Small window and facade workshops move heavy panes between rack, table and frame with two to four people and hand-held suction grips. They want one operator to do it alone. We need a vacuum glass lifter that hangs on an electric chain hoist, is steered by hand, and tilts and turns the pane under power.

The panes are single glass, insulating units and finished windows. They stand in racks that lean back about 5 degrees and must also be laid flat on a table. Work is indoors and dry, with many lifts a day. A power cut or one leaking line must not drop the glass. Ceilings differ, so the suspension height is set at delivery.

The buyer is a young company that has promised its first ten lifters to customers within five months. Its maker is a steel fabricator with two welders and a small machine shop. It has no press tools, and at most €5,000 may go into moulds and forming tools.

| Need | Target or limit |
|---|---|
| Volume | 60 a year |
| Payload | 250 kg |
| Tilt | upright to flat, 15°/s on average |
| Rotation in the pane's plane | at least 180°, 15°/s |
| Full load gripped off centre | up to 100 mm |
| Smallest pane on all cups | 1.3 × 0.65 m |
| Hoist travel | at least 1.8 m |
| Suspension height, set at delivery | at least 150 mm of range |
| Operator's grip height, pane upright | at least 0.6 m of range |
| Push on the handle | 200 N |
| Mass with hoist | at most 125 kg, on a 500 kg crane |
| Vacuum safety | EN 13155: two circuits, each holding twice the load alone |
| Supply | 230 V, 16 A; air at 4 to 8 bar |
| Cost, parts and labour | €9,000 |

---

**What the pane does to the lifter**

1. **Load cases.** The pane weighs 250 × 9.81 = 2.45 kN. With about 102 kg of lifter under the hoist, the chain carries 352 × 9.81 = 3.5 kN, so a 400 kg hoist is enough. Upright, the glass stands 212 mm in front of the tilt axis and asks 2.45 × 0.212 = 520 Nm of the tilt. Gripped 100 mm off centre, it asks 245 Nm of the rotation.

**Hanging nearly straight in both positions**

2. **Chain position.** Laid flat, the pane's centre moves to 75 mm behind the tilt axis. A chain over the axis would suit the flat pane and leave the upright one leaning far. I put the chain 60 mm forward. The pane is then 152 mm in front of it when upright and 135 mm behind when flat. I estimate 5 degrees of lean upright, which suits the racks, and 7 degrees the other way when flat. The tilt therefore runs to 97 degrees.

3. **Mast.** A single column would stand where the rotation drive swings during tilting. Two uprights leave 330 mm between them for the drive, hoses and cables. They are 50 mm tube. Inside them slide 40 mm posts with three holes 100 mm apart, which set the height. U-bolts clamp crossbar, forks and beam, so the frame needs no large welding jig.

4. **Steering.** The swivel's stem turns in a bronze bush, and the saddle rests on a 51104 thrust bearing. A screw under the block meets a lug after 167 degrees each way, so the supply lines can't wind round the chain.

**Tilting with one actuator**

5. **One or two.** Two actuators would load the mast evenly, but need a second unit and synchronising. The cost aim decides for one, outside one upright. It gives 6 kN on a 135 mm lever at both ends of travel: 810 Nm against 520. Its 306 mm of used stroke at 48 mm/s takes 6.4 s.

6. **What that costs the frame.** All the tilt moment climbs one post into one end of the crossbar. Post and crossbar are therefore S355 with 4 and 5 mm walls. This moment alone bends the post at 520,000 / 5,800 = 90 MPa. The actuator's push, 82 mm outside the upright's middle, adds up to 3,850 × 82 / 5,800 = 54 MPa sideways. Spherical bearings let the two hinges line themselves up.

**Turning the pane in a narrow space**

7. **Drive.** I estimate that a worm gearbox for this torque would be 150 mm wide, leaving 90 mm a side for hoses. A rack beside a small pinion fits in a column 87 mm wide and leaves 121 mm. The pinion's pitch radius is 25 mm, so 200 degrees take 87 mm of rack. A 20 × 5 ball screw moves the rack.

8. **Torque.** The gearmotor's 18 Nm × 2π × 25 / 5 = 565 Nm before friction. I rate the spindle at 270 Nm and limit it to 340 Nm, still to be tested. At 340 Nm the rack pushes 340 / 0.025 = 13.6 kN; the ball screw stands 30 kN. The motor's 0.5 Nm brake holds 0.5 × 32 × 31.4 = 500 Nm at the spindle. At 98 rpm the pane turns at 18.7°/s.

9. **Spindle.** It is 42CrMo4 in two 32006 taper bearings. At the front bearing the pane's lever is 165 mm: 405 Nm on 30 mm diameter is 153 MPa. That shoulder gets a ground 1 mm fillet.

**Holding glass when something fails**

10. **Cups.** Each of four cups holds on about 300 mm diameter. At 70 kPa that is 4.95 kN each and 19.8 kN together. With friction of 0.5 an upright pane is held with 9.9 kN, four times its weight. Each circuit feeds two diagonal cups, so losing one leaves two opposite corners held.

11. **Vacuum source.** An electric pump stops in a power cut. Ejectors run on shop air, and their valve is open without power, so suction continues while the shop's air tank lasts. After that only the vacuum left in the cups holds the pane, so the hoist is bought with a brake that a cord eases open from the floor, to set it down in time; that time is to be tested. A battery keeps the controller, vacuum switches and buzzer alive. Release needs two buttons.

12. **Sliders.** Arms slide on a 50 × 3 mm beam, and cups slide on the arms. Friction alone shouldn't hold an arm on an upright beam, so the arm levers have points that enter holes in the beam, with the arms at 438, 474, 510 and 546 mm from centre. The arms have such holes too, for the cups' levers, with the cups at 161, 217, 273 and 329 mm: on friction alone, a pane on upright arms could drop to the end stops. With the arms fully out, a flat pane bends the beam at about 1,226 N × 0.49 m / 7,800 mm³ = 77 MPa.

**Keeping handle and pane apart**

13. **Handle.** It swings from 33 degrees up to 24 down, where a welded rib stops it before the pane can strike the head. Past 82 degrees of tilt, further tilt and rotation work only if a sensor finds the handle no lower than 10 degrees. The tiller head is a bought pallet-truck unit, which saves moulds and switch design.

14. **Power.** The tilt actuator alone draws 20 A at 24 V, all of a 480 W supply, so tilt and rotation run one at a time. A resistor on the steel back plate takes the power of a pane that drives the rotation motor.

**Making 60 a year**

- Frame, arms and handle: sawn tube and laser- or plasma-cut plate, welded, then zinc plated or powder coated. Bores that must line up are finished after welding.
- Spindle, swivel block, hub, pins and cup plates: turned.
- Pinion and rack: toothed, with induction-hardened teeth.
- Drive case, motor flange and nut block: milled aluminium. Dowels tie the case to hub and lid, so that the spindle's three bearings stay in line.
- Guards and back plate: laser cut and folded.
- Cover: vacuum formed ABS. Its tool and the cup seal's mould are the only shaping tools.
- Bought: hoist, actuator, gearmotor, ball screw, bearings, tiller head, valves and electrics.

**Assembly and service**

1. Join posts and crossbar; add saddle, swivel and uprights.
2. Build the cradle: hub, spindle with beam, case, carriage with pinion, gearmotor, lid, guards.
3. Pin the cradle under the mast; fit the handle, then the actuator.
4. Slide on arms and cups; fit end stops and caps.
5. Build and test the control unit on its back plate, then screw it to the mast.
6. Fit cover and head, then hang the lifter on the chain, with the cord of the hoist's brake led clear of the pane.
7. Tie hoses and cables with slack, set the switches and proof load.

The cover comes off by four screws. Lamp leads and gauge hose have loops, so it can be moved aside. A nipple in the drive's lid greases the carriage.

**Check against the brief**

| Target | Verdict |
|---|---|
| 250 kg | To be tested by proof load; on an upright beam the points of the arm levers hold 2.45 / 2 = 1.23 kN each, on upright arms those of the cups' levers 2.45 / 4 = 0.61 kN, with end stops behind |
| Tilt | Flat is reached, at 97° to the mast, if the lean is 7° as estimated; plumb is missed by about 5° at full load, which suits the racks; average to the mast 97 / 6.4 = 15.2°/s, falling to 13.5°/s at the longest lever, but the leaning pane itself turns 85 / 6.4 = 13.3°/s: **missed**; the earlier start and shorter levers below would give 90 × 48 / 286 = 15.1°/s; to be tested loaded |
| Rotation | Range met, 200° against 180°; 18.7°/s at rated motor speed, to be tested loaded |
| 100 mm off centre | 245 Nm needed, 270 Nm rated; to be tested; the lifter also leans further, and the tilt travel this takes is to be worked out |
| Smallest pane | Not shown: cups span 1,188 × 634 mm with arms and cups in their inner holes; of the 8 mm left a side, the pressed lips take about 4, and placing the cups by hand within the rest is to be tried |
| Hoist travel | Met, 2.0 m against 1.8 m |
| Suspension height | Met, 2 × 100 = 200 mm against 150 mm |
| Grip height | Met, about 0.8 × (sin 33° + sin 24°) = 0.76 m against 0.6 m; 0.57 m past 82° of tilt |
| 200 N on the handle | To be tested |
| Mass | About 117 kg by the pieces' volumes, which leaves 8 kg for cables, hoses and the pendant; to be weighed; the crane's limit is met, 125 + 250 = 375 kg of 500 kg |
| EN 13155 circuits | **Missed**: if friction of 0.5 is proved, one circuit holds 4.95 / 2.45 = 2.02 times the load of a plumb pane, but only 1.8 times on the way to flat, and 1.5 times there when gripped 100 mm off centre |
| Supply | Electricity met: 1,250 W is 5.4 A of 16 A; the regulator takes 4 to 8 bar; suction at 4 bar is to be tested |
| €9,000 | Not costed; one actuator, sawn and laser-cut stock, the bought head and the formed cover serve it; parts and labour must be priced before release |
| €5,000 for moulds | Open until the cover's tool and the seal's mould are quoted |
| First ten in five months | No schedule yet; it must cover the mould, bought units and the changes below |
| Many lifts a day | Fatigue of welds, post and the spindle's notched shoulder, and the ball screw's life, must be worked out before release |

The cups' size is the main trade-off. Cups of 260 mm would suit narrower windows, but one circuit would hold 3.7 / 2.45 = 1.5 times the upright load and 1.35 times on the way to flat, which satisfies the rule only up to about 170 kg. At 300 mm a circuit gives 4.95 kN against 2 × 2.45 = 4.9 for a plumb pane, and the friction of 0.5 must be proved on glass, before the lifter can be declared to the standard. The cups measure 312 mm over their lips, and the inner stops keep them 4 mm apart.

On the way to flat the pane slides and pulls at the cups at once. At worst, 27 degrees from plumb, that asks √(1 + 0.5²) = 1.12 times the grip of a plumb pane. One circuit then holds 2.02 / 1.12 = 1.8 times the load, which satisfies the rule only up to about 225 kg.

With the pane gripped 100 mm off centre, one cup of a lone circuit carries 1.23 + 0.245 / 0.93 = 1.49 kN and holds 2.47 kN, 1.7 times as much, and on the way to flat 2.47 / (1.49 × 1.12) = 1.5 times. That satisfies the rule only up to about 185 kg. Bigger cups don't fit the smallest pane, so how to hold the rest, on centre too, is still to be worked out.

Two more weak spots remain. A full-weight pane can't stand plumb: at the upright end it still leans about 5 degrees. For frames the tilt must start 5 degrees earlier, on tilt levers a tenth shorter: (306 + 135 × 0.087) × 0.9 = 286 of the actuator's 320 mm. A tall pane would then all but touch the swivel block, which must be narrower; the pane's gap to block and hoist is to be checked. The arm levers would also strike the uprights by about 18 mm as the beam turns, so they must lie flatter, or the beam further forward. A flat pane longer than about 1.7 m from front to back reaches past the handle's head, so the operator must stand aside. Its edge swings up at whoever holds the rockers, then bars the way to the hoist's throttle, so tilt and rotation must move to a hold-to-run pendant that also works the hoist, the cups' release and the stop, on a cable that reaches clear of the largest pane. The buyer has to name that pane, and how pendant and head share the hoist is to be worked out.

**Glass that can still drop or strike**

The pendant and the extra tilt aren't in the model that follows. Both hold up its release, and so do one circuit's grip on a tilting pane, on and off centre, the proof of friction on glass and the test of setting a pane down without power.

design.py (build123d, millimetres) builds the pieces and their assembly, and ends with product, the parts list, where each made piece names the folder of its shop programs. Its other words: bodies: what moves as one, the first standing still; joins: how the copies of a body hold; joints: a tree, each at 0 in the pose drawn; stops: copies that meet at the end of a range; loops: pins that close a linkage; couples: gears, screws, belts and cables; cables: drawn only; order: each copy with the way it comes from, and how far; show: about six seconds of the product at work; stands: false if it is held, hung or bolted down; mounted: what a wall, door or bench holds; carries: the load of its use; yearly: how many are made in a year; spec: the ratings, loads, sizes and flows of such a product; drives: what moves each axis; tools: tool points with their payload; unit: two parts of one bought reducer or screw; tolerances: datums, sizes and fits that matter, by piece. Part 1 of 4:

FILE: design.py
"""Hoist-hung vacuum glass lifter for 250 kg, with electric tilt and rotation.

z runs up the mast, +x from the cups to the operator, y along the tilt axis.
The mast's sizes count from the tilt axis, the cradle's and the beam's from the rotation axis.
"""
import functools
import math

from build123d import *


X, Y, Z = Vector(1, 0, 0), Vector(0, 1, 0), Vector(0, 0, 1)
SIDES = (-1, 1)
UP = (Align.CENTER, Align.CENTER, Align.MIN)
DOWN = (Align.CENTER, Align.CENTER, Align.MAX)

# ---------------------------------------------------------------- pose and ranges
PAYLOAD = 250  # kg
TILT, TILT_RANGE = 12, 97  # from the upright pane to 7 degrees past flat, which the mast's lean under a full load takes back
TURN, TURN_RANGE = 50, 200  # from the level beam, half to each side
HANDLE_DOWN, HANDLE_HIGHEST = 24, -33
HANDLE_CLEAR = 10  # no lower than this, or the tilt ends at 82 degrees, with a hand's room between beam and head
LIFT, CHAIN_OUT, WHEEL_R = 2000, 400, 24  # the hoist's travel, how much of it is paid out, and its pocket wheel

# ---------------------------------------------------------------- stock
BIG, SMALL = 50, 40
FRAME_TUBE = (BIG, 3, 6)  # across, wall, corner radius
UPRIGHT_TUBE = (BIG, 4, 6)
BAR_TUBE, POST_TUBE = (BIG, 5, 8), (SMALL, 4, 6)  # thick walls, since the one actuator's moment all passes through one post and the crossbar's open end
SMALL_TUBE = (SMALL, 3, 5)
LIGHT_TUBE = (SMALL, 2, 4)
BEAM_SLEEVE_TUBE = (60, 4.5, 8)
CUP_SLEEVE_TUBE = (BIG, 4.5, 7)
CAP_T, CAP_PLUG = 3, 11
PLATE_T, BASE, BASE_R = 8, 80, 8  # the square plate that a pair of U-bolts holds
U_PITCH, U_LEG, SMALL_U_PITCH = 60, 22, 48
PITCH = {3: 0.5, 4: 0.7, 5: 0.8, 6: 1, 8: 1.25, 10: 1.5, 12: 1.75, 16: 2}
CORE = {3: 2.5, 4: 3.3, 5: 4.2, 6: 5, 8: 6.8, 10: 8.5}
CLEAR = {3: 3.4, 4: 4.5, 5: 5.5, 6: 6.6, 8: 9, 10: 10.5}
M12_HOLE, M16_HOLE, M20_HOLE = 12.5, 16.4, 20.4  # for bulkhead threads
CLINCH = {4: (5.4, 7.9), 5: (6.4, 8.7)}  # self-clinching nuts: hole, body
RIBBED = {4: (4.3, 7, 0.5), 5: (5.3, 9, 0.6)}  # ribbed lock washers, pressed flat, which the heads of short screws hide: bore, outside, thickness
G18, G14 = (9.728, 0.907, 8.8), (13.157, 1.337, 11.8)  # ISO 228 G1/8 and G1/4: major, pitch, core

# ---------------------------------------------------------------- mast
MAST_Y, FOOT_Z, UPRIGHT_TOP = 190, 53, 872
UPRIGHT_FOOT = FOOT_Z + PLATE_T
UPRIGHT_L = UPRIGHT_TOP - UPRIGHT_FOOT
BAR_Z, BAR_L = 917, 474
POST_TOP, POST_L, POST_STEP = BAR_Z - BIG / 2 - PLATE_T, 460, 100  # length and height settings
LOCK_Z, UPPER_CLAMP_Z = 700, 836
CLAMP_W, CLAMP_H, CLAMP_T, CLAMP_CUT, CLAMP_BOLT_Z = 82, 72, 6, (20, 13), 18
STRAP_T, STRAP_X, STRAP_H, STRAP_WEB, STRAP_SCREWS_Y = 3, 48, 64, 34, (-120, 0, 120)
STRAP_SCREW_Z, STRAP_NOTCH_X = (STRAP_WEB - STRAP_H) / 2, 39
SADDLE_FROM, SADDLE_L, SADDLE_W, SADDLE_U_Y = -97, 214, 100, 40
SADDLE_Z = BAR_Z + BIG + PLATE_T
CHAIN_X, BLOCK_D, BLOCK_H, BLOCK_Z = -60, 100, 48, 1006
STEM_D, STEM_L, STEM_THREAD, STEM_PLAY = 20, 70, 29, 0.06
STEM_WASHER, CASTLE, CASTLE_SLOT, CASTLE_PIN = (17, 40, 6), (24, 13, 22, 19), 4.5, (4, 22)  # DIN 7349, DIN 935 and ISO 8752
STEER_STOP_R = 42  # a screw under the block meets a lug on the saddle, so that the supply lines can't be wound round the chain
BUSH_D, BUSH_FLANGE_D, BUSH_FLANGE_T, BUSH_L = 25, 36, 4, 55.7
THRUST_D, THRUST_H = 35, 10  # 51104
CHAIN_WIRE, CHAIN_PITCH, CHAIN_W, CHAIN_LINKS = 5, 15, 16.6, 14  # EN 818-7, 5 x 15
CHAIN_STEP = CHAIN_PITCH + 0.3  # the links are bedded into each other, as one piece
CHAIN_SLOT_W, CHAIN_SLOT_L, CHAIN_SLOT_DEEP, CHAIN_CROSS_DEEP = 6.4, 24, 20.2, 6
CHAIN_PIN, CHAIN_PIN_DOWN, CHAIN_PIN_Y, CHAIN_SCREW_Y = (6, 30), 12, -17, -30  # a plain hardened pin, shut in by a screw

# ---------------------------------------------------------------- tilt
PIN_D, PIN_PLAY, PIN_HEAD, PIN_HEAD_H, PIN_THREAD, PIN_RELIEF = 16, 0.04, 22, 7, 20, (0.7, 2.7)
LUG_T, LUG_W, EYE_R, LUG_BORE, LUG_SHOULDER = 15, 48, 20, 28, 1.5
BALL_D, BALL_OUTER_W, BALL_INNER_W, BALL_R = 32, 15, 21, 14.3  # spherical bearings, ISO 12240-1 K, so that the two bolted hinges line themselves up
FORK_GAP, FORK_W, EYE_W = 22, 72, 21
PIN_L = FORK_GAP + 2 * PLATE_T
DROP, TUBE_X, CRADLE_END = 75, -16, 325
ACTUATOR_Y, LEVER_PIN, LEVER_EYE_R, LEVER_SLOT, LEVER_SLOT_W = 272, (162, -49), 18, ((54, -14), (88, -27)), 18
LEVER_HOLE, LEVER_ROOT = BIG + 0.6, 76  # the levers close round the cradle tube, and are welded all round
CLAMP_OUT, CLAMP_IN = MAST_Y + BIG / 2 + CLAMP_T, MAST_Y - BIG / 2 - STRAP_T - CLAMP_T
STUD_PLATE_T, STUD_D = 10, 30
STUD_FROM = MAST_Y + BIG / 2 + STUD_PLATE_T
STUD_L = ACTUATOR_Y - FORK_GAP / 2 - STUD_FROM
ROD_D, ROD_L, ROD_FLATS, ACTUATOR_TUBE_END, WIPER_L = 22, 430, 28, 494, 10

# ---------------------------------------------------------------- rotation
HUB_D, HUB_FLAT, HUB_FRONT, HUB_NOSE_D, HUB_BACK_D, HUB_BODY = 100, 43, -56, 76, 88, (-48, 16)
CASE_X, SPIGOT_D, SPIGOT_L, HUB_BORE = 45, 60, 3, 48
BEARING_D, BEARING_BORE, BEARING_W, BEARINGS_X = 55, 30, 17, (-47, 24)  # 32006 X
SEAT_R = (BEARING_D - 0.04) / 2  # P7
HUB_SCREW_R, HUB_SCREW_ANGLES = 36.5, (-35, 0, 35, 145, 180, 215)
DOWEL, DOWEL_HOLE, DOWEL_R, DOWEL_ANGLES = (4, 12), 7, 36, (-70, 70, 110, 250)  # halfway between the spigot and the hub's rim
FLANGE_X, FLANGE_T, FLANGE_L, FLANGE_U_Y = -80, 10, 146, (-62, -38, 38, 62)
SPINDLE_FLANGE_D, SPINDLE_FLANGE_T, SPINDLE_PILOT, SPINDLE_PCD = 78, 12, (30, 5), 62  # the screws' holes pass outside the seal's land
SEAL_LAND, SEAL_D, SEAL_W, CONE_SHOULDER = 52, 62, 7, 38  # the front cone is pressed on the spindle first, and passes through the seal
CONE_FILLET = 1  # at its shoulder, where the pane bends the spindle most; the largest that a 32006 X clears
LOCK_WASHER, SEAT_D, SEAT_FLATS, SEAT_PLAY = (30, 42, 2.5), 28, 24, 0.2  # the pinion sits on a hexagon, with a bond line of 0.1 a side
TAIL_D, TAIL_BUSH_D, SPINDLE_END = 20, 23, 138  # a bush in the lid carries the spindle beyond the pinion
MODULE, TEETH, FACE_W, BACKLASH, GEAR_X = 2.5, 20, 43, 0.1, 87
PITCH_R, TOOTH_PITCH = MODULE * TEETH / 2, math.pi * MODULE
GEAR_FROM, GEAR_TO = GEAR_X - FACE_W / 2, GEAR_X + FACE_W / 2
RACK_W, RACK_T, RACK_GAPS, RACK_FROM, RACK_TO = 45, 11.8, 15, -70, 75
RACK_FACE = PITCH_R - MODULE
RACK_BACK, RACK_AT = RACK_FACE + RACK_T, PITCH_R * math.radians(TURN)
RACK_PIN, RACK_PINS_Z, NUT_PINS = (5, 60), (-64, 62, 70), (24.5, 8)
# two side plates lead the nut's thrust into the rack, and its moment into two bronze liners on the pocket's walls
CARRIAGE_Y, CARRIAGE_Z, CARRIAGE_R, CARRIAGE_SLOT, CARRIAGE_STROKE = (-31.3, RACK_BACK), (-72, 122), 9, (32, 94), 46
LINER, LINER_T, GUIDE_PLAY = (62, 268), 1.5, (0.2, 0.03)  # the smaller play lies behind the rack
LEAD_D, LEAD, LEAD_FROM = 20, 5, 29  # ball screw 20 x 5
NUT_D, NUT_H, NUT_Y, NUT_FLANGE, NUT_PCD = 36, 32, (-31, 34), (44, 58, 10), 47  # its nut, DIN 69051-5, and the block for it
NUT_TOP = RACK_TO + NUT_H
SUPPORT_D, SUPPORT_BORE, SUPPORT_W, SUPPORT_Z, SUPPORT_SHOULDER, SUPPORT_NUT = 45, 15, 25, 171, 35, (25, 8)  # ZKLN 1545, which its lock nut preloads
TANG_D, TANG_W, TANG_FROM, TANG_L = 13, 8, 206, 15
CASE_HALF, CASE_Z, CASE_BACK, CASE_FLOOR, CASE_BORE, CASE_SLOT, CASE_CHAMFER = 42, (-129.5, 194), 118.5, 55.5, 50, 22, 1
POCKET_Y = [end + s * (play + LINER_T) for s, end, play in zip(SIDES, CARRIAGE_Y, GUIDE_PLAY)]
POCKET_Z = [end + s * CARRIAGE_STROKE for s, end in zip(SIDES, CARRIAGE_Z)]
POCKET_R = 8
LID_T, LID_TOP, LID_SPINE_W, NIPPLE_AT = 8, 322, 40, (12, 16)
LID_SCREWS = [*((-37.5, z) for z in range(-90, 151, 60)), (22, -124), (28, 181), (-28, 181)]
LID_DOWEL, LID_DOWEL_IN, LID_DOWELS = (4, 12), 5, [(s * 35, z) for s in SIDES for z in (-122.5, 172.5)]  # in the case's corners, where its walls are thick
TONGUE_Y, TONGUE_Z, TONGUE_H, TONGUE_PLAY = 39, (-100, 150), 2, 0.05  # the rack's wall hooks into the lid, which ties it to the spindle's bush
GROOVE_W, GROOVE_L, GROOVE_DEEP = 5, TONGUE_Z[1] - TONGUE_Z[0] + 10, TONGUE_H + 0.3
GROOVE_AT = (TONGUE_Y + TONGUE_PLAY - GROOVE_W / 2, sum(TONGUE_Z) / 2)
MOTOR_D, MOTOR_L, MOTOR_PILOT, MOTOR_PCD, MOTOR_SHAFT, MOTOR_COLLAR = 62, 124, 40, 52, (22, 17), (28, 4)
MOTOR_FLANGE_T, MOTOR_FLANGE_W, MOTOR_FLANGE_SCREWS = 15, 62, (17, 34)
MOTOR_Z = CASE_Z[1] + MOTOR_FLANGE_T
VANE_T, VANE_R, VANE_W, VANE_HUB, VANE_SCREWS = 2, 36, 16, 24, [(-5, 0), (5, 0)]
SENSOR_Y, SENSOR_Z, SENSOR_H, SENSOR_SCREWS = -14, 37, 10, (5, 9)
SPACER_L, GUARD_T, GUARD_HALF, GUARD_Z = 25, 1.5, 42.2, (-131, 133, 339)
GUARD_X = CASE_BACK + LID_T + SPACER_L
GUARD_FROM = 54  # the lower guard's legs end 9 short of the case's front
SIDE_SEAM_X, LIPS_TO = 143, 335
GUARD_SCREWS = [(y, z) for y in (-20, 20) for z in (-75, 75)]
GUARD_BOLTS_Z, GUARD_WASHER, PLUG_HOLE, PLUG_D = (121, 255, 308), (6.4, 18, 1.6), 50, 58
FRONT_SCREWS, FOOT_SCREWS_Y, GROMMET_HOLE, GROMMETS = [(y, z) for y in (-20, 20) for z in (185, 143)], (-22, 22), 16, [(GEAR_X, 0), (138, -12)]
CLIP_T, CLIP_BORE, CLIP_REACH, CLIPS = 1, 11.4, 13, [FRONT_SCREWS[0], (-20, 240)]

# ---------------------------------------------------------------- beam, arms and cups
BEAM_X, BEAM_L, BEAM_SLEEVE_L, ARM_Y, ARM_L = FLANGE_X - BIG / 2, 1250, 96, 438, 788
ARM_X = BEAM_X - BEAM_SLEEVE_TUBE[0] / 2 - SMALL / 2
STOP_IN, STOP_HEAD = 20, 8.5
BEAM_INNER_STOP, ARM_INNER_STOP, STOP_LUG = 355, 118, (20, 10)
BOSS_D, BOSS_L, LEVER_STUD, LEVER_POINT = 16, 5, 15, (5.5, 2)
INDEX_D, INDEX_SINK, INDEX_PITCH, INDEX_COUNT = 6, 7, 36, 4  # holes in the beam for the points of the arms' levers
INDEX_DEEP = LEVER_POINT[1] + (INDEX_SINK - LEVER_POINT[0]) / 2  # the cone behind the point then bears in the countersink
BEAM_LEVER, CUP_LEVER_Y, GUSSET, GUSSET_T = (10, 12), -10, 42, 4
CUP_Z, CUP_SLEEVE_L = 217, 70
CUP_INDEX = (-56, 0, 56, 112)  # from CUP_Z: holes in the arms for the points of the cups' levers
CUP_BRACKET, CUP_BRACKET_T, CUP_SCREWS = (92, 104), 6, (36, 42)
CUP_BACK = ARM_X - BIG / 2 - CUP_BRACKET_T
CUP_R, CUP_RIM_T, CUP_T, CUP_BOSS_R, PORT_R = 133, 10, 15, 104, 70
LIP_R, LIP_H = 156, 26  # holds on about 300 mm diameter, so that one circuit carries twice the load of a plumb pane, but 1.8 times on the way to flat
SEAL = [(CUP_R, 0), (139, 0), (140, 9), (LIP_R, LIP_H - 2), (LIP_R - 2, LIP_H), (137, 14), (133, 14), (131, 17), (109, 17), (108, CUP_RIM_T), (CUP_R, CUP_RIM_T)]
CHANNELS, CHANNEL_R, CHANNEL_W, CHANNEL_Z = 8, (106, 134), 4, 14.5
VALVE_H, VALVE_L, VALVE_STEM_X, VALVE_TURN = 20, 62, 35, 20
DISTRIBUTOR, DISTRIBUTOR_BORE, DISTRIBUTOR_SCREW_Y, PAD, PAD_T = (25, 60, 50), (13, 14), 20, (60, 30), 6

# ---------------------------------------------------------------- handle
PIVOT, PIVOT_HOLE = (56, 315), 8.2
BRACKET_T, BRACKET_U_Z, BRACKET_H = 6, (225, 377), 172
CHEEK_T, CHEEK_GAP, CHEEK_R, CHEEK_Z, SLOT_R, SLOT_W, SLOT_LOWEST = 5, 40.6, 84, (-78, 52), 70, 8.6, 62
REST, REST_T = (30, 60), 10  # between the cheeks a rib keeps the handle out of the slot's lower part, where the pane would strike it
HANDLE_SENSOR_R, HANDLE_SENSOR_L, HANDLE_SENSOR_IN, M8_FINE = 48, 22, 0.7, (8, 1, 7)
HANDLE_FROM, HANDLE_TO = -14, 479
STEM_PLATE, STEM_U_Y, STEM_TUBE_L, HEAD_SCREWS_X = (96, 66), 37, 175, (622, 645)
STEM_FROM = HANDLE_TO + BRACKET_T
# the tiller head: x, half width, underside, widest line, top, fullness of the top
HEAD_ROWS = [(604, 30, -32, -22, 23, 4), (616, 48, -40, -24, 28, 2.6), (636, 82, -50, -30, 33, 1.6), (662, 118, -58, -36, 37, 1.3), (690, 128, -62, -34, 38, 1.25), (720, 108, -66, -26, 37, 1.4),
             (748, 76, -72, -18, 36, 2), (780, 62, -76, -14, 33, 3.2), (820, 61, -70, -12, 29, 3.6), (846, 59, -62, -10, 24, 3.6), (864, 55, -44, -8, 18, 3.6), (879, 44, -16, -5, 6, 3)]
HEAD_SEAM = [(590, -27), (622, -27), (668, -33), (735, -18), (775, -4), (890, -9)]  # between top and base
HEAD_SCREW_Z, NOSE, NOSE_GAP, LID_SEAM_X, BUTTERFLY, STOP_X = -34, (790, -8, 78), 2, 795, (812, 63, 2), 665
NOSE_PLUNGER = ((860, 872), (-30, 30), (-16, 0))
LOOP, LOOP_D, LOOP_BEND = [(614, 38, -26), (660, 154, -58), (762, 170, -53), (812, 124, 2), (812, 87, 2)], 30, 64
ROCKERS, ROCKER_TURN = [(685, 93), (702, 80), (720, 66)], 40
ROCKER_DISH, DISH_DEEP, LID_SEAM = (88, 46), 2, [(622, 30), (LID_SEAM_X, 38)]

# ---------------------------------------------------------------- control unit
COVER_RIM, COVER_Z, COVER_T, COVER_DRAFT = 42, (567, 848), 3, 3
COVER_MID, COVER_FRONT, COVER_EDGE_R = 710, 250, (16, 25)
CREASE_Z, CREASE_R, COVER_LEANS = 740, 150, (3, 12)  # above the panel the front leans out to a brow
COVER_PLAN = [(-60, 223, 0), (176, 210, 44), (226, 122, 40), (COVER_FRONT, 94, 26)]  # x, half width, corner radius
GAUGE_Z, GAUGE_X, GAUGE_D, GAUGE_POCKET_R, NICHE_EDGE_R = 804, 238, 63, 37, 5
LAMPS, LAMP_L, LAMP_THREAD = (72, 777), 18, (8, 0.75)
PANEL, PANEL_T, PANEL_Z, PANEL_SCREWS = (166, 130), 3, 657, (70, 54)
BACK_T, BACK_HALF, BACK_FLANGE, BACK_TAB, BACK_TAB_FROM = 2.5, 190, 28, 54, 24
BACK_X, WING_HALF, WING_Z, WING_R = STRAP_X + BACK_T, 209, (578, 837), 12  # the slit round the wings lets the power supply's heat out
GLAND_OUT, COVER_SCREW_OUT, NOTCH_X = 30, 18, 95
COVER_SLEEVE, COVER_SLEEVE_COLLAR, COVER_SLEEVE_HOLE = (5.3, 7), (10, 1), 7.6  # the cover's screws tighten on flanged steel sleeves, round which the shell can move with the heat
MAINS_Y, SIGNAL_Y, AIR_Y, TURN_Y, HEAD_Y, TILT_Y, FILTER_Y = 58, 86, 114, 106, 137, 168, (43, 67)
SMALL_GLANDS, LARGE_GLANDS = [(1, MAINS_Y), (1, SIGNAL_Y), (1, AIR_Y)], [(-1, TURN_Y), (-1, HEAD_Y), (-1, TILT_Y)]
NOTCHES_Y, COVER_SCREWS_Y = {1: (42, 132), -1: (30, 184)}, {1: (-150, 160), -1: (-150, 10)}
RAIL_Z, RAIL_Y, RAIL_H, RAIL_SCREWS_Y = 760, (-186, 38), 7.5, (-160, 10)  # EN 60715, 35 x 7.5
DRIVERS_Y, CONTACTOR_Y, SUPPLY_Y, BREAKER_Y, TERMINALS_Y = (-172, -149), -117, -52, 5, 26
# the board's keyed sockets: place on the board, series and number of pins; a plug fits no other socket, but for the two circuits' like switches and valves
SOCKETS = {"tilt driver": (-57, 36, "XH", 4), "turn driver": (-41, 36, "Micro-Fit", 3), "red lamp": (-22, 36, "PH", 2), "green lamp": (-8, 36, "Micro-Fit", 2), "supply": (18, 36, "VH", 3),
           "switch 2": (34, 36, "XH", 3), "switch 1": (50, 36, "XH", 3), "hoist": (64, 22, "Micro-Fit", 4), "battery": (64, 8, "XH", 5), "head": (-47, -36, "XH", 12), "sensors": (-18, -36, "PH", 4),
           "handle": (0, -36, "PH", 3), "suction": (18, -36, "VH", 2), "blow off 2": (33, -36, "XH", 2), "blow off 1": (48, -36, "XH", 2)}
BOARD, BOARD_T, BOARD_R, BOARD_AT, BOARD_HOLES, BOARD_HOLE_D, BOARD_POST = (150, 90), 1.6, 3, (-108, 636), (70, 40), 3.2, 12
BATTERY_AT, BATTERY_SCREW_Z = (-6, 628), 35
RESISTOR, RESISTOR_AT, RESISTOR_SCREW_Z = (16, 50, 16), (-196, RAIL_Z), 36  # the braking resistor, beside the drivers; the back plate cools it
MANIFOLD, MANIFOLD_AT, GALLERY, PORT_PITCH, MANIFOLD_SCREWS_Z = (50, 100, 40), (55, 675), (12, 27.5), 30, (-15, 42)
REGULATOR_AT, REGULATOR_SCREW_Z, SUCTION_AT, SUCTION_SCREW_Z = (110, 753), 45, (104, 636), 27
TANK_Y, TANK_X, TANK_D, TANK_L, TANK_TOP = 162, (31, 85), 50, 165, 772
TANK_BRACKET, TANK_SCREWS = (50, 105, 34), (14, 23)
EARTH_AT = (52, 792)
EXHAUSTS, DRAIN_AT = [(82, 778), (82, 746)], (134, 650)  # the ejectors' air and the regulator's water leave through the back plate

# ---------------------------------------------------------------- frames
LEVEL = Rot(0, -TILT, 0) * Pos(0, 0, -DROP) * Rot(TURN, 0, 0)
LOWEST = (LEVEL * Pos(CUP_BACK - LIP_H + 2, -ARM_Y, -CUP_Z)).position.Z - LIP_R * math.cos(math.radians(TILT))
MAST = Pos(0, 0, -LOWEST)
CRADLE = MAST * Rot(0, -TILT, 0) * Pos(0, 0, -DROP)
FRAME = CRADLE * Rot(TURN, 0, 0)
RACK = CRADLE * Pos(0, 0, RACK_AT)
ARMS = [FRAME * Rot(turn, 0, 0) * Pos(0, -ARM_Y, 0) for turn in (0, 180)]
CUPS = [(arm * Pos(0, 0, s * CUP_Z), s) for arm in ARMS for s in (1, -1)]
HANDLE = MAST * Pos(PIVOT[0], 0, PIVOT[1]) * Rot(0, HANDLE_DOWN, 0)
REACH, LONGEST, SHORTEST = ((Rot(0, -tilt, 0) * Pos(LEVER_PIN[0], 0, LEVER_PIN[1] - DROP)).position - Z * LOCK_Z for tilt in (TILT, 0, TILT_RANGE))  # the actuator, from eye to eye
ACTUATOR = MAST * Pos(0, ACTUATOR_Y, LOCK_Z) * Rot(0, -math.degrees(math.atan2(REACH.X, -REACH.Z)), 0)
LINK_Z = BLOCK_Z + BLOCK_H - CHAIN_PIN_DOWN - CHAIN_PIN[0] / 2 + CHAIN_PITCH / 2
CHAIN_TOP = LINK_Z + (CHAIN_LINKS - 1) * CHAIN_STEP + CHAIN_PITCH / 2 + CHAIN_WIRE
HOIST, WHEEL_AT = MAST * Pos(CHAIN_X, 0, CHAIN_TOP + CHAIN_OUT + 10), (-WHEEL_R, 0, 90)
FRONT, BROW = (Plane((COVER_FRONT, 0, CREASE_Z), x_dir=Y, z_dir=X.rotate(Axis.Y, lean)) for lean in COVER_LEANS)


def on(frame, at, normal, across=None):
    """A place in a frame whose z points along normal."""
    return frame * Plane(at, x_dir=across, z_dir=normal).location


def rim(side, wall=0.0):
    """The cover's top (1) or underside (-1), or a face that far inside it; z points out, and x forward from the back plate."""
    normal = (Z * side).rotate(Axis.Y, side * COVER_DRAFT)
    forward = X.rotate(Axis.Y, side * COVER_DRAFT)
    start = Vector(COVER_RIM, 0, COVER_Z[side > 0]) - normal * wall
    return Plane(start + forward * ((STRAP_X - start.X) / forward.X), x_dir=forward, z_dir=normal)


def on_rim(side, out, y, wall=0.0):
    return rim(side).location * Pos(out, side * y, -wall)


# ================================================================ features
def hole(at, along, d, depth, **more):
    """A drilled hole; depth is that of its full diameter."""
    return dict(at=Vector(at), along=Vector(along), d=d, depth=depth, **more)


def tapped(at, along, size, depth, thread=None):
    """A tapped hole, metric or (major, pitch, core); without thread it is tapped right through."""
    major, pitch, core = size if isinstance(size, tuple) else (size, PITCH[size], CORE[size])
    return hole(at, along, core, depth, tap=major, pitch=pitch, tap_depth=thread or depth, blind=bool(thread))


def drill(holes):
    for h in holes:
        d = h.get("ream", h["d"])
        with Locations(Plane(h["at"], z_dir=h["along"])):
            Cylinder(d / 2, h["depth"], align=UP, mode=Mode.SUBTRACT)
            if "tap" in h:
                Cylinder(h["tap"] / 2, h["tap_depth"], align=UP, mode=Mode.SUBTRACT)
            if "countersink" in h:
                Cone(h["countersink"] / 2, d / 2 - 0.1, (h["countersink"] - d) / 2 + 0.1, align=UP, mode=Mode.SUBTRACT)
            if h.get("blind"):
                with Locations((0, 0, h["depth"])):
                    Cone(d / 2, 0, 0.3 * d, align=UP, mode=Mode.SUBTRACT)


def rod(at, along, d, length, mode=Mode.ADD):
    with Locations(Plane(at, z_dir=along)):
        Cylinder(d / 2, length, align=UP, mode=mode)


def block(xs, ys, zs, mode=Mode.ADD):
    with Locations((min(xs), min(ys), min(zs))):
        Box(abs(xs[1] - xs[0]), abs(ys[1] - ys[0]), abs(zs[1] - zs[0]), align=Align.MIN, mode=mode)


def hexagon(flats, z=0.0):
    with BuildSketch(Plane.XY.offset(z)) as outline:
        RegularPolygon(flats / 2, 6, major_radius=False)
    return outline.sketch


def half_section(points):
    """The section of a turned piece about z, from (radius, z) points."""
    with BuildSketch(Plane.XZ) as section:
        Polygon(*points, align=None)
    return section.sketch


def turned(points, holes=()):
    with BuildPart() as part:
        revolve(half_section(points), Axis.Z)
        drill(holes)
    return part.part


def tube(stock, length, holes=()):
    """Square tube along z from 0."""
    size, wall, radius = stock
    with BuildPart() as part:
        with BuildSketch():
            RectangleRounded(size, size, radius)
            RectangleRounded(size - 2 * wall, size - 2 * wall, radius - wall, mode=Mode.SUBTRACT)
        extrude(amount=length)
        drill(holes)
    return part.part


def plate(outline, thickness, holes=()):
    with BuildPart() as part:
        extrude(outline, thickness, dir=Z)
        drill(holes)
    return part.part


def grid(a, b):
    return [(s * a, t * b) for s in SIDES for t in SIDES]


def circle_of(radius, angles):
    return [(radius * math.cos(math.radians(a)), radius * math.sin(math.radians(a))) for a in angles]


def rounded(corners, radius):
    """Place and heading at each end of the straights of a line whose corners are rounded, as far as its legs allow."""
    legs = [b - a for a, b in zip(corners, corners[1:])]
    ways = [leg.normalized() for leg in legs]
    slopes = [0, *(math.tan(math.radians(a.get_angle(b)) / 2) for a, b in zip(ways, ways[1:])), 0]
    room = [leg.length / (a + b or 1e-9) for leg, a, b in zip(legs, slopes, slopes[1:])]
    back = [0, *(min(radius, a, b) * slope for a, b, slope in zip(room, room[1:], slopes[1:])), 0]
    return [end for k, heading in enumerate(ways) for end in ((corners[k] + heading * back[k], heading), (corners[k + 1] - heading * back[k + 1], heading))]


def rectangle(width, height, radius, points=(), d=0.0, centre=0.0):
    """A rounded plate with holes of one size, and one in the middle."""
    with BuildSketch() as outline:
        RectangleRounded(width, height, radius)
        if points:
            with Locations(*points):
                Circle(d / 2, mode=Mode.SUBTRACT)
        if centre:
            Circle(centre / 2, mode=Mode.SUBTRACT)
    return outline.sketch


def eye_plate(first, second, radius):
    """A plate from a straight foot to a round eye at the origin; its foot runs anticlockwise."""
    def touch(p, side):
        angle = math.atan2(p[1], p[0]) + side * math.acos(radius / math.hypot(*p))
        return radius * math.cos(angle), radius * math.sin(angle)
    with BuildSketch() as outline:
        with BuildLine():
            edge = Polyline(touch(first, -1), first, second, touch(second, 1))
            TangentArc(edge @ 1, edge @ 0, tangent=edge % 1)
        make_face()
    return outline.sketch


# ================================================================ mast and suspension
UPRIGHT_HOLES = [hole((0, -BIG / 2, LOCK_Z - UPRIGHT_FOOT), Y, CLEAR[10], BIG)]
POST_HOLES = [hole((0, -SMALL / 2, POST_TOP - LOCK_Z + k * POST_STEP), Y, CLEAR[10], SMALL) for k in range(3)]
FOOT_HOLES = [tapped((x, y, 0), Z, 8, PLATE_T) for x, y in grid(U_PITCH / 2, U_PITCH / 2)]
SADDLE_HOLES = [hole((0, BIG / 2, CHAIN_X - SADDLE_FROM), -Y, BUSH_D - 0.5, BIG, ream=BUSH_D), hole((-BIG / 2, 0, -SADDLE_FROM), X, 8, BIG)]
STEM_R, STEM_END = (STEM_D - STEM_PLAY) / 2, -STEM_L - STEM_THREAD
# The castle nut draws the thick washer against the stem's shoulder, and is pinned; the thread's relief lies inside the washer.
BLOCK_PROFILE = [(0, STEM_END), (6.5, STEM_END), (8, STEM_END + 1.5), (8, -STEM_L - 4), (6.5, -STEM_L - 4), (6.5, -STEM_L), (STEM_R - 0.3, -STEM_L), (STEM_R, 0.3 - STEM_L),
                 (STEM_R, 0), (BLOCK_D / 2 - 1, 0), (BLOCK_D / 2, 1), (BLOCK_D / 2, BLOCK_H - 1), (BLOCK_D / 2 - 1, BLOCK_H), (0, BLOCK_H)]
CHAIN_PIN_Z, CASTLE_PIN_Z = BLOCK_H - CHAIN_PIN_DOWN, -STEM_L - STEM_WASHER[2] - CASTLE[1] - CASTLE_SLOT / 2
CHAIN_PIN_END = CHAIN_PIN_Y + CHAIN_PIN[1]
BLOCK_HOLES = [hole((0, -BLOCK_D / 2, CHAIN_PIN_Z), Y, 14, BLOCK_D / 2 + CHAIN_SCREW_Y, angle=180), tapped((0, CHAIN_SCREW_Y, CHAIN_PIN_Z), Y, 8, 16, 14),
               hole((0, CHAIN_SCREW_Y, CHAIN_PIN_Z), Y, CHAIN_PIN[0] - 0.2, CHAIN_PIN_END - CHAIN_SCREW_Y + 0.5, ream=CHAIN_PIN[0] + 0.02, blind=True),
               hole((0, BLOCK_D / 2, CHAIN_PIN_Z), -Y, 4, BLOCK_D / 2 - CHAIN_PIN_END),  # to push the pin out
               hole((0, -8, CASTLE_PIN_Z), Y, CASTLE_PIN[0], 16), tapped((-STEER_STOP_R, 0, 0), Z, 5, 13, 11.5)]
BUSH_PROFILE = [(STEM_D / 2 + 0.5, -BUSH_FLANGE_T), (BUSH_FLANGE_D / 2, -BUSH_FLANGE_T), (BUSH_FLANGE_D / 2, 0), (BUSH_D / 2 + 0.025, 0), (BUSH_D / 2 + 0.025, BUSH_L - 1), (BUSH_D / 2 - 0.5, BUSH_L),
                (STEM_D / 2, BUSH_L), (STEM_D / 2, 0.5 - BUSH_FLANGE_T)]
STRAP_HALF = MAST_Y - BIG / 2
CLAMP_BOLTS = grid(U_PITCH / 2, CLAMP_BOLT_Z)
STUD_PLATE_HOLES = [hole((x, y, STUD_PLATE_T), -Z, CLEAR[size], STUD_PLATE_T) for size, points in ((8, CLAMP_BOLTS), (10, [(0, 0)])) for x, y in points]


def make_upright():
    return tube(UPRIGHT_TUBE, UPRIGHT_L, UPRIGHT_HOLES)


def make_post():
    return tube(POST_TUBE, POST_L, POST_HOLES)


def make_crossbar():
    return tube(BAR_TUBE, BAR_L)


def foot_plate_outline():
    return rectangle(BASE, BASE, BASE_R)


def make_foot_plate():
    return plate(foot_plate_outline(), PLATE_T, FOOT_HOLES)


def clamp_base_outline():
    return rectangle(BASE, BASE, BASE_R, grid(U_PITCH / 2, U_PITCH / 2), CLEAR[8])


def make_clamp_base():
    return plate(clamp_base_outline(), PLATE_T)


def saddle_plate_outline():
    return rectangle(BASE, SADDLE_W, BASE_R, grid(U_PITCH / 2, SADDLE_U_Y), CLEAR[8])


def make_saddle_plate():
    return plate(saddle_plate_outline(), PLATE_T)


def make_saddle():
    return tube(FRAME_TUBE, SADDLE_L, SADDLE_HOLES)


def make_swivel_bush():
    return turned(BUSH_PROFILE)


def make_swivel_block():
    with BuildPart() as part:
        revolve(half_section(BLOCK_PROFILE), Axis.Z)
        for turn, deep in ((0, CHAIN_SLOT_DEEP), (90, CHAIN_CROSS_DEEP)):  # the last link, and the foot of the next
            with BuildSketch(Plane.XY.offset(BLOCK_H)):
                SlotOverall(CHAIN_SLOT_L, CHAIN_SLOT_W, rotation=turn)
            extrude(amount=-deep, mode=Mode.SUBTRACT)
        drill(BLOCK_HOLES)
    return part.part


def stud_plate_outline():
    w, h = CLAMP_W / 2, CLAMP_H / 2
    with BuildSketch() as outline:
        Polygon(*[(s * x, s * y) for s in SIDES for x, y in ((w, CLAMP_CUT[1] - h), (w, h - CLAMP_CUT[1]), (w - CLAMP_CUT[0], h), (CLAMP_CUT[0] - w, h))], align=None)
        fillet(outline.vertices(), 6)
    return outline.sketch


def clamp_plate_outline():
    with BuildSketch() as outline:
        add(stud_plate_outline())
        with Locations(*CLAMP_BOLTS):
            Circle(CLEAR[8] / 2, mode=Mode.SUBTRACT)
        Circle(CLEAR[10] / 2, mode=Mode.SUBTRACT)
    return outline.sketch


def make_clamp_plate():
    return plate(clamp_plate_outline(), CLAMP_T)


def make_stud_plate():
    """Carries the actuator's stud"""
    return plate(stud_plate_outline(), STUD_PLATE_T, STUD_PLATE_HOLES)


def channel(back, half, tip, t):
    """The section of a U that opens toward -x: its outside at back and at half to each side, bent on a radius of t."""
    with BuildSketch() as section:
        Polygon((tip, -half), (back, -half), (back, half), (tip, half), (tip, half - t), (back - t, half - t), (back - t, t - half), (tip, t - half), align=None)
        fillet(section.vertices().filter_by_position(Axis.X, back - 0.1, back + 0.1), 2 * t)
        fillet(section.vertices().filter_by_position(Axis.X, back - t - 0.1, back - t + 0.1), t)
    return section.sketch


def make_unit_strap():
    """Spans the uprights behind the control unit"""
    with BuildPart() as part:
        extrude(channel(STRAP_X, STRAP_HALF, -CLAMP_W / 2, STRAP_T), STRAP_H / 2, both=True)
        block((STRAP_NOTCH_X, STRAP_X), (-STRAP_HALF, STRAP_HALF), (STRAP_WEB - STRAP_H / 2, STRAP_H / 2), Mode.SUBTRACT)
        drill([hole((x, -STRAP_HALF, z), Y, CLEAR[8], 2 * STRAP_HALF) for x, z in CLAMP_BOLTS] + [hole((0, -STRAP_HALF, 0), Y, CLEAR[10], 2 * STRAP_HALF)])
        drill([hole((STRAP_X, y, STRAP_SCREW_Z), -X, CLEAR[5], STRAP_T) for y in STRAP_SCREWS_Y])
    return part.part


# ================================================================ tilt
LUG_H = FOOT_Z - PLATE_T
FORK_H = DROP - BIG / 2 - PLATE_T
LUG_HOLES = [hole((0, 0, LUG_T), -Z, LUG_BORE, LUG_T + 0.5, angle=180), hole((0, 0, LUG_T), -Z, BALL_D - 0.5, LUG_T - LUG_SHOULDER, angle=180, ream=BALL_D - 0.02, countersink=BALL_D + 1)]
EYE_HOLES = [hole((0, 0, PLATE_T), -Z, PIN_D - 0.5, PLATE_T, ream=PIN_D)]
CRADLE_TUBE_HOLES = [hole((BIG / 2, 0, CRADLE_END - HUB_FLAT - STOP_IN), -X, CLEAR[5], FRAME_TUBE[1])]
STUD_HOLES = [tapped((0, 0, 0), Z, 10, 19, 15)]


def pin_profile(start, length):
    """A 16 mm pin from z = start, with a seat for the washer, a relief and an M12 end."""
    r, end = (PIN_D - PIN_PLAY) / 2, start + length
    relief, floor = (end + z for z in PIN_RELIEF)
    return [(r, start), (r, end - 0.5), (r - 0.5, end), (6, end), (6, relief), (4.7, relief), (4.7, floor), (6, floor), (6, end + PIN_THREAD - 1.3), (4.7, end + PIN_THREAD), (0, end + PIN_THREAD)]


def make_pivot_pin():
    with BuildPart() as part:
        extrude(hexagon(PIN_HEAD), -PIN_HEAD_H)
        revolve(half_section([(0, 0), *pin_profile(0, PIN_L)]), Axis.Z)
    return part.part


def make_actuator_stud():
    return turned([(0, 0), (STUD_D / 2, 0), (STUD_D / 2, STUD_L), *pin_profile(STUD_L, FORK_GAP)], STUD_HOLES)


def tilt_lug_outline():
    with BuildSketch() as outline:
        SlotCenterPoint((0, LUG_H), (0, 0), LUG_W)
        split(bisect_by=Plane.XZ.offset(-LUG_H))
    return outline.sketch


def make_tilt_lug():
    return plate(tilt_lug_outline(), LUG_T, LUG_HOLES)


def fork_cheek_outline():
    return eye_plate((TUBE_X - FORK_W / 2, -FORK_H), (TUBE_X + FORK_W / 2, -FORK_H), EYE_R)


def make_fork_cheek():
    return plate(fork_cheek_outline(), PLATE_T, EYE_HOLES)


def tilt_lever_outline():
    """From its eye."""
    root = Vector(TUBE_X, 0) - Vector(LEVER_PIN)
    reach = LEVER_ROOT / 2 - LEVER_EYE_R
    with BuildSketch() as outline:
        Polygon((0, 0), *(root + Vector(x, z) * reach for x, z in ((1, 1), (-1, 1), (-1, -1))), align=None)
        offset(amount=LEVER_EYE_R)
        first, second = (Vector(end) - Vector(LEVER_PIN) for end in LEVER_SLOT)
        SlotCenterPoint((first + second) / 2, second, LEVER_SLOT_W, mode=Mode.SUBTRACT)
        with Locations(root - Y * (LEVER_HOLE - BIG) / 2):  # in the jig it lies on the tube's top
            RectangleRounded(LEVER_HOLE, LEVER_HOLE, 5, mode=Mode.SUBTRACT)
    return outline.sketch


def make_tilt_lever():
    return plate(tilt_lever_outline(), PLATE_T, EYE_HOLES)


def make_cradle_tube():
    return tube(FRAME_TUBE, CRADLE_END - HUB_FLAT, CRADLE_TUBE_HOLES)


# ================================================================ rotation (round pieces: z is the cradle's x, and x its y)
HUB_END, SEAL_X = CASE_X + SPIGOT_L, HUB_FRONT + SEAL_W
HUB_OUTSIDE = [(HUB_NOSE_D / 2 - 1, HUB_FRONT), (HUB_NOSE_D / 2, HUB_FRONT + 1), (HUB_NOSE_D / 2, HUB_BODY[0]), (HUB_D / 2 - 1, HUB_BODY[0]), (HUB_D / 2, HUB_BODY[0] + 1), (HUB_D / 2, HUB_BODY[1] - 1), (HUB_D / 2 - 1, HUB_BODY[1]),
               (HUB_BACK_D / 2 - 2, HUB_BODY[1]), (HUB_BACK_D / 2 - 2, CASE_X), (SPIGOT_D / 2 - 0.02, CASE_X), (SPIGOT_D / 2 - 0.02, HUB_END - 0.5), (SPIGOT_D / 2 - 0.5, HUB_END)]
HUB_INSIDE = [(SEAT_R + 0.5, HUB_END), (SEAT_R, HUB_END - 0.5), (SEAT_R, BEARINGS_X[1]), (HUB_BORE / 2, BEARINGS_X[1]), (HUB_BORE / 2, BEARINGS_X[0] + BEARING_W),
              (SEAT_R, BEARINGS_X[0] + BEARING_W), (SEAT_R, SEAL_X + 0.5), (SEAT_R + 0.5, SEAL_X), (SEAL_D / 2, SEAL_X), (SEAL_D / 2, HUB_FRONT + 0.5), (SEAL_D / 2 + 0.5, HUB_FRONT)]
HUB_SCREWS = [(y, z) for z, y in circle_of(HUB_SCREW_R, HUB_SCREW_ANGLES)]
HUB_DOWELS = [(y, z) for z, y in circle_of(DOWEL_R, DOWEL_ANGLES)]
HUB_HOLES = [*(tapped((y, z, CASE_X), -Z, 6, 17, 14) for y, z in HUB_SCREWS), *(hole((y, z, CASE_X), -Z, DOWEL[0] - 0.2, DOWEL_HOLE, ream=DOWEL[0] - 0.02, blind=True) for y, z in HUB_DOWELS)]
SPINDLE_FACE = FLANGE_X + FLANGE_T
SPINDLE_NECK, LOCK_X = SPINDLE_FACE + SPINDLE_FLANGE_T, BEARINGS_X[1] + BEARING_W
JOURNAL_R, SHANK_R, TAIL_R = BEARING_BORE / 2 + 0.007, BEARING_BORE / 2 - 0.01, TAIL_D / 2 - 0.02  # only the front cone's seat is tight, m5; the lock ring slides the rear one
SPINDLE_FRONT = [(0, SPINDLE_FACE - SPINDLE_PILOT[1]), (SPINDLE_PILOT[0] / 2 - 0.6, SPINDLE_FACE - SPINDLE_PILOT[1]), (SPINDLE_PILOT[0] / 2 - 0.1, SPINDLE_FACE - SPINDLE_PILOT[1] + 0.5), (SPINDLE_PILOT[0] / 2 - 0.1, SPINDLE_FACE),
                 (SPINDLE_FLANGE_D / 2 - 0.5, SPINDLE_FACE), (SPINDLE_FLANGE_D / 2, SPINDLE_FACE + 0.5)]
SPINDLE_BACK = [(SPINDLE_FLANGE_D / 2, SPINDLE_NECK), (SEAL_LAND / 2, SPINDLE_NECK), (SEAL_LAND / 2, SEAL_X - 1), (SEAL_LAND / 2 - 0.6, SEAL_X), (CONE_SHOULDER / 2, SEAL_X), (CONE_SHOULDER / 2, BEARINGS_X[0]),
                (JOURNAL_R, BEARINGS_X[0]), (JOURNAL_R, BEARINGS_X[0] + BEARING_W - 1), (SHANK_R, BEARINGS_X[0] + BEARING_W), (SHANK_R, GEAR_FROM - 1), (SEAT_D / 2, GEAR_FROM), (SEAT_D / 2, GEAR_TO - 2.5),
                (SEAT_D / 2 - 2.5, GEAR_TO), (TAIL_R, GEAR_TO), (TAIL_R, SPINDLE_END - 1), (TAIL_R - 1, SPINDLE_END), (0, SPINDLE_END)]
SPINDLE_SCREWS = circle_of(SPINDLE_PCD / 2, range(0, 360, 60))
SPINDLE_HOLES = [*(tapped((x, y, SPINDLE_FACE), Z, 8, SPINDLE_FLANGE_T) for x, y in SPINDLE_SCREWS), *(tapped((x, y, SPINDLE_END), -Z, 4, 9, 7.5) for x, y in VANE_SCREWS)]
FLANGE_HOLES = [hole((x, y, 0), Z, CLEAR[8], FLANGE_T, countersink=18) for x, y in SPINDLE_SCREWS]
PINION_BORE_R = SEAT_FLATS / 2 - 0.1
PINION_BLANK = [(PINION_BORE_R + 0.7, 0), (PITCH_R + MODULE, 0), (PITCH_R + MODULE, FACE_W), (PINION_BORE_R + 0.7, FACE_W), (PINION_BORE_R, FACE_W - 0.7), (PINION_BORE_R, 0.7)]
CARRIAGE_PINS = [*((RACK_FACE + 6, z) for z in RACK_PINS_Z), *((y, NUT_TOP - NUT_H / 2 + z) for y, z in grid(*NUT_PINS))]
RACK_HOLES, NUT_PIN_HOLES = ([hole((RACK_W / 2, y, z), -X, RACK_PIN[0] - 0.2, RACK_W, ream=RACK_PIN[0] - 0.02) for y, z in CARRIAGE_PINS if (z < RACK_TO) == in_rack] for in_rack in (True, False))
CARRIAGE_HOLES = [hole((y, z, PLATE_T), -Z, RACK_PIN[0] - 0.2, PLATE_T, ream=RACK_PIN[0] - 0.02) for y, z in CARRIAGE_PINS]
NUT_SCREWS = circle_of(NUT_PCD / 2, range(45, 360, 90))
NUT_HOLES = [hole((0, 0, NUT_TOP), -Z, NUT_D - 0.5, NUT_H + 0.5, angle=180, ream=NUT_D + 0.1, countersink=NUT_D + 1), *(tapped((x, y, NUT_TOP), -Z, 6, 19, 17) for x, y in NUT_SCREWS)]
HUB_SCREW_SINK = 3.6  # low heads, so that the screws clamp more than their diameter
CASE_BACK_HOLES = [*(tapped((CASE_BACK, y, z), -X, 4, 11, 9.5) for y, z in LID_SCREWS),
                   *(hole((CASE_BACK, y, z), -X, LID_DOWEL[0] - 0.2, LID_DOWEL[1] - LID_DOWEL_IN + 0.6, ream=LID_DOWEL[0] + 0.02, blind=True) for y, z in LID_DOWELS)]
CASE_FLOOR_HOLES = [h for y, z in HUB_SCREWS for h in (hole((CASE_FLOOR, y, z), -X, 11, HUB_SCREW_SINK, angle=180), hole((CASE_FLOOR, y, z), -X, CLEAR[6], CASE_FLOOR - CASE_X))]
CASE_END_HOLES = [hole((GEAR_X, 0, CASE_Z[1]), -Z, SUPPORT_SHOULDER, CASE_Z[1] - POCKET_Z[1] + 0.5, angle=180),
                  hole((GEAR_X, 0, CASE_Z[1]), -Z, SUPPORT_D - 0.5, CASE_Z[1] - SUPPORT_Z, angle=180, ream=SUPPORT_D + 0.02, countersink=SUPPORT_D + 1),
                  *(tapped((GEAR_X + x, y, CASE_Z[1]), -Z, 6, 13.5, 11.8) for x, y in grid(*MOTOR_FLANGE_SCREWS)),
                  *(tapped((GEAR_X, y, CASE_Z[0]), Z, 4, 9.2, 7.8) for y in FOOT_SCREWS_Y), *(tapped((CASE_X, y, z), X, 4, 8.7, 7.6) for y, z in FRONT_SCREWS),
                  *(hole((CASE_X, y, z), X, DOWEL[0] - 0.2, DOWEL_HOLE, ream=DOWEL[0] + 0.02, blind=True) for y, z in HUB_DOWELS)]
MOTOR_SCREWS = circle_of(MOTOR_PCD / 2, range(45, 360, 90))
MOTOR_SCREW_SINK, SUPPORT_NIP = 7.5, 0.04  # the flange is centred on the bearing's outer ring, and clamps it
MOTOR_FLANGE_HOLES = [hole((0, 0, 0), Z, SUPPORT_SHOULDER, MOTOR_FLANGE_T + 0.5, angle=180), hole((0, 0, 0), Z, SUPPORT_D - 0.5, SUPPORT_Z + SUPPORT_W - CASE_Z[1] - SUPPORT_NIP, angle=180, ream=SUPPORT_D + 0.02),
                      hole((0, 0, MOTOR_FLANGE_T), -Z, MOTOR_PILOT, 2.5, angle=180), *(hole((x, y, 0), Z, CLEAR[6], MOTOR_FLANGE_T) for x, y in grid(*MOTOR_FLANGE_SCREWS)),
                      *(h for x, y in MOTOR_SCREWS for h in (hole((x, y, 0), Z, 9.5, MOTOR_SCREW_SINK, angle=180), hole((x, y, 0), Z, CLEAR[5], MOTOR_FLANGE_T)))]
SENSOR_POINTS = [(SENSOR_Y + s * SENSOR_SCREWS[0], t * (SENSOR_Z + SENSOR_SCREWS[1])) for t in SIDES for s in SIDES]
LID_HOLES = [*(tapped((y, z, LID_T), -Z, size, LID_T) for size, points in ((4, GUARD_SCREWS), (6, [NIPPLE_AT, *((0, z) for z in GUARD_BOLTS_Z)]), (3, SENSOR_POINTS)) for y, z in points),
             *(hole((y, z, LID_T), -Z, CLEAR[4], LID_T) for y, z in LID_SCREWS)]
LID_SEATS = [hole((0, 0, 0), Z, TAIL_BUSH_D - 0.5, LID_T, ream=TAIL_BUSH_D, countersink=TAIL_BUSH_D + 1),
             *(hole((y, z, 0), Z, LID_DOWEL[0] - 0.2, LID_DOWEL_IN + 0.6, ream=LID_DOWEL[0] + 0.02, blind=True) for y, z in LID_DOWELS)]
LOWER_GUARD_HOLES = [(0, 0, PLUG_HOLE), *((y, z, CLEAR[4]) for y, z in GUARD_SCREWS), (0, GUARD_BOLTS_Z[0], CLEAR[6])]
UPPER_GUARD_HOLES = [(0, z, CLEAR[6]) for z in GUARD_BOLTS_Z[1:]]
GUARD_FRONT_HOLES = [(y, z, CLEAR[4]) for y, z in (*FRONT_SCREWS, CLIPS[1])]
GUARD_SEAM = 0.5


def make_hub():
    with BuildPart() as part:
        revolve(half_section(HUB_OUTSIDE + HUB_INSIDE), Axis.Z)
        for s in SIDES:  # lands for the two cradle tubes
            block((s * HUB_FLAT, s * HUB_D), (-HUB_D, HUB_D), HUB_BODY, Mode.SUBTRACT)
        drill(HUB_HOLES)
    return part.part

def make_spindle():
    with BuildPart() as part:
        revolve(half_section(SPINDLE_FRONT + SPINDLE_BACK), Axis.Z)
        fillet(part.edges().filter_by_position(Axis.Z, BEARINGS_X[0] - 0.1, BEARINGS_X[0] + 0.1).filter_by(GeomType.CIRCLE).sort_by(SortBy.RADIUS)[0], CONE_FILLET)
        with BuildSketch(Plane.XY.offset(GEAR_FROM)):
            Circle(SEAT_D)
            RegularPolygon((SEAT_FLATS - SEAT_PLAY) / 2, 6, major_radius=False, mode=Mode.SUBTRACT)
        extrude(amount=FACE_W, mode=Mode.SUBTRACT)
        drill(SPINDLE_HOLES)
    return part.part


def beam_flange_outline():
    return rectangle(FLANGE_L, BASE + 4, BASE_R, [(y, s * U_PITCH / 2) for y in FLANGE_U_Y for s in SIDES], CLEAR[8], SPINDLE_PILOT[0])


def make_beam_flange():
    return plate(beam_flange_outline(), FLANGE_T, FLANGE_HOLES)


def tooth_gap():
    """The gap between two involute teeth, 20 degrees, about +x."""
    base, root = PITCH_R * math.cos(math.radians(20)), PITCH_R - 1.25 * MODULE
    involute = lambda r: math.tan(a := math.acos(base / r)) - a
    half = lambda r: (TOOTH_PITCH + BACKLASH) / 4 / PITCH_R + involute(r) - involute(PITCH_R)
    radii = [base + (PITCH_R + 1.2 * MODULE - base) * k / 5 for k in range(6)]
    flanks = [[(r * math.cos(half(r)), s * r * math.sin(half(r))) for r in radii] for s in SIDES]
    with BuildSketch() as gap:
        with BuildLine():
            for flank, s in zip(flanks, SIDES):
                Spline(*flank)
                ThreePointArc(flank[0], (root + 0.5, flank[0][1] - s * 0.3), (root, s * 0.4))
            Line((root, -0.4), (root, 0.4))
            Line(flanks[0][-1], flanks[1][-1])
        make_face()
    return gap.sketch


def make_pinion():
    """Its teeth, and the rack's, are induction hardened."""
    with BuildPart() as part:
        revolve(half_section(PINION_BLANK), Axis.Z)
        with BuildSketch():
            gap = tooth_gap()
            with PolarLocations(0, TEETH, 180 / TEETH):
                add(gap)
        extrude(amount=FACE_W, mode=Mode.SUBTRACT)
        extrude(hexagon(SEAT_FLATS), FACE_W, mode=Mode.SUBTRACT)
    return part.part


def make_rack():
    """As it stands at mid stroke, about the plane of the ball screw."""
    half = lambda y: (TOOTH_PITCH + BACKLASH) / 4 - (y - PITCH_R) * math.tan(math.radians(20))
    floor, mouth = PITCH_R + 1.25 * MODULE, RACK_FACE - 1
    with BuildPart() as part:
        block((-RACK_W / 2, RACK_W / 2), (RACK_FACE, RACK_BACK), (RACK_FROM, RACK_TO))
        with BuildSketch(Plane.YZ):
            with GridLocations(0, TOOTH_PITCH, 1, RACK_GAPS):
                Polygon((mouth, -half(mouth)), (floor, -half(floor)), (floor, half(floor)), (mouth, half(mouth)), align=None)
        extrude(amount=RACK_W, both=True, mode=Mode.SUBTRACT)
        drill(RACK_HOLES)
    return part.part


def carriage_plate_outline(stock=0.0):
    """stock: what is left on the two long edges, to be ground."""
    with BuildSketch() as outline:
        with Locations((CARRIAGE_Y[0] - stock, CARRIAGE_Z[0])):
            RectangleRounded(CARRIAGE_Y[1] - CARRIAGE_Y[0] + 2 * stock, CARRIAGE_Z[1] - CARRIAGE_Z[0], CARRIAGE_R, align=Align.MIN)
        SlotCenterToCenter(CARRIAGE_SLOT[1], CARRIAGE_SLOT[0], rotation=90, mode=Mode.SUBTRACT)
    return outline.sketch


def make_carriage_plate():
    """Its ends are the rotation's hard stops, 5 degrees past the limit sensors; the slot then still clears the spindle by 2."""
    return plate(carriage_plate_outline(), PLATE_T, CARRIAGE_HOLES)


def make_nut_block():
    """Pinned between the side plates, on the rack's end."""
    with BuildPart() as part:
        block((-RACK_W / 2, RACK_W / 2), NUT_Y, (RACK_TO, NUT_TOP))
        drill(NUT_HOLES + NUT_PIN_HOLES)
    return part.part


def liner_outline():
    return rectangle(*LINER, 2)


def make_liner():
    return plate(liner_outline(), LINER_T)


def make_drive_case():
    with BuildPart() as part:
        block((CASE_X, CASE_BACK), (-CASE_HALF, CASE_HALF), CASE_Z)
        chamfer(part.edges().filter_by(Axis.Z).group_by(Axis.X)[0], CASE_CHAMFER)
        with BuildSketch(Plane.YZ.offset(CASE_FLOOR)):
            with Locations((sum(POCKET_Y) / 2, sum(POCKET_Z) / 2)):
                RectangleRounded(POCKET_Y[1] - POCKET_Y[0], POCKET_Z[1] - POCKET_Z[0], POCKET_R + 0.5)
        extrude(amount=CASE_BACK - CASE_FLOOR, mode=Mode.SUBTRACT)
        block((CASE_BACK, CASE_BACK + TONGUE_H), (POCKET_Y[1], TONGUE_Y), TONGUE_Z)
        rod((CASE_X, 0, 0), X, SPIGOT_D, SPIGOT_L + 0.5, Mode.SUBTRACT)
        rod((CASE_X, 0, 0), X, CASE_BORE, CASE_FLOOR - CASE_X, Mode.SUBTRACT)
        drill(CASE_BACK_HOLES + CASE_FLOOR_HOLES + CASE_END_HOLES)
        block((GEAR_X, CASE_BACK), (-CASE_SLOT / 2, CASE_SLOT / 2), (POCKET_Z[1], CASE_Z[1]), Mode.SUBTRACT)  # the ball screw goes in from behind, with its nut and the carriage
    return part.part


def make_motor_flange():
    with BuildPart() as part:
        Box(MOTOR_FLANGE_W, 2 * CASE_HALF, MOTOR_FLANGE_T, align=UP)
        drill(MOTOR_FLANGE_HOLES)
    return part.part


def case_lid_outline():
    w, s = CASE_HALF, LID_SPINE_W / 2
    with BuildSketch() as outline:
        Polygon((-w, CASE_Z[0]), (w, CASE_Z[0]), (w, CASE_Z[1]), (s, CASE_Z[1] + w - s), (s, LID_TOP), (-s, LID_TOP), (-s, CASE_Z[1] + w - s), (-w, CASE_Z[1]), align=None)
        fillet(outline.vertices(), 4)
    return outline.sketch
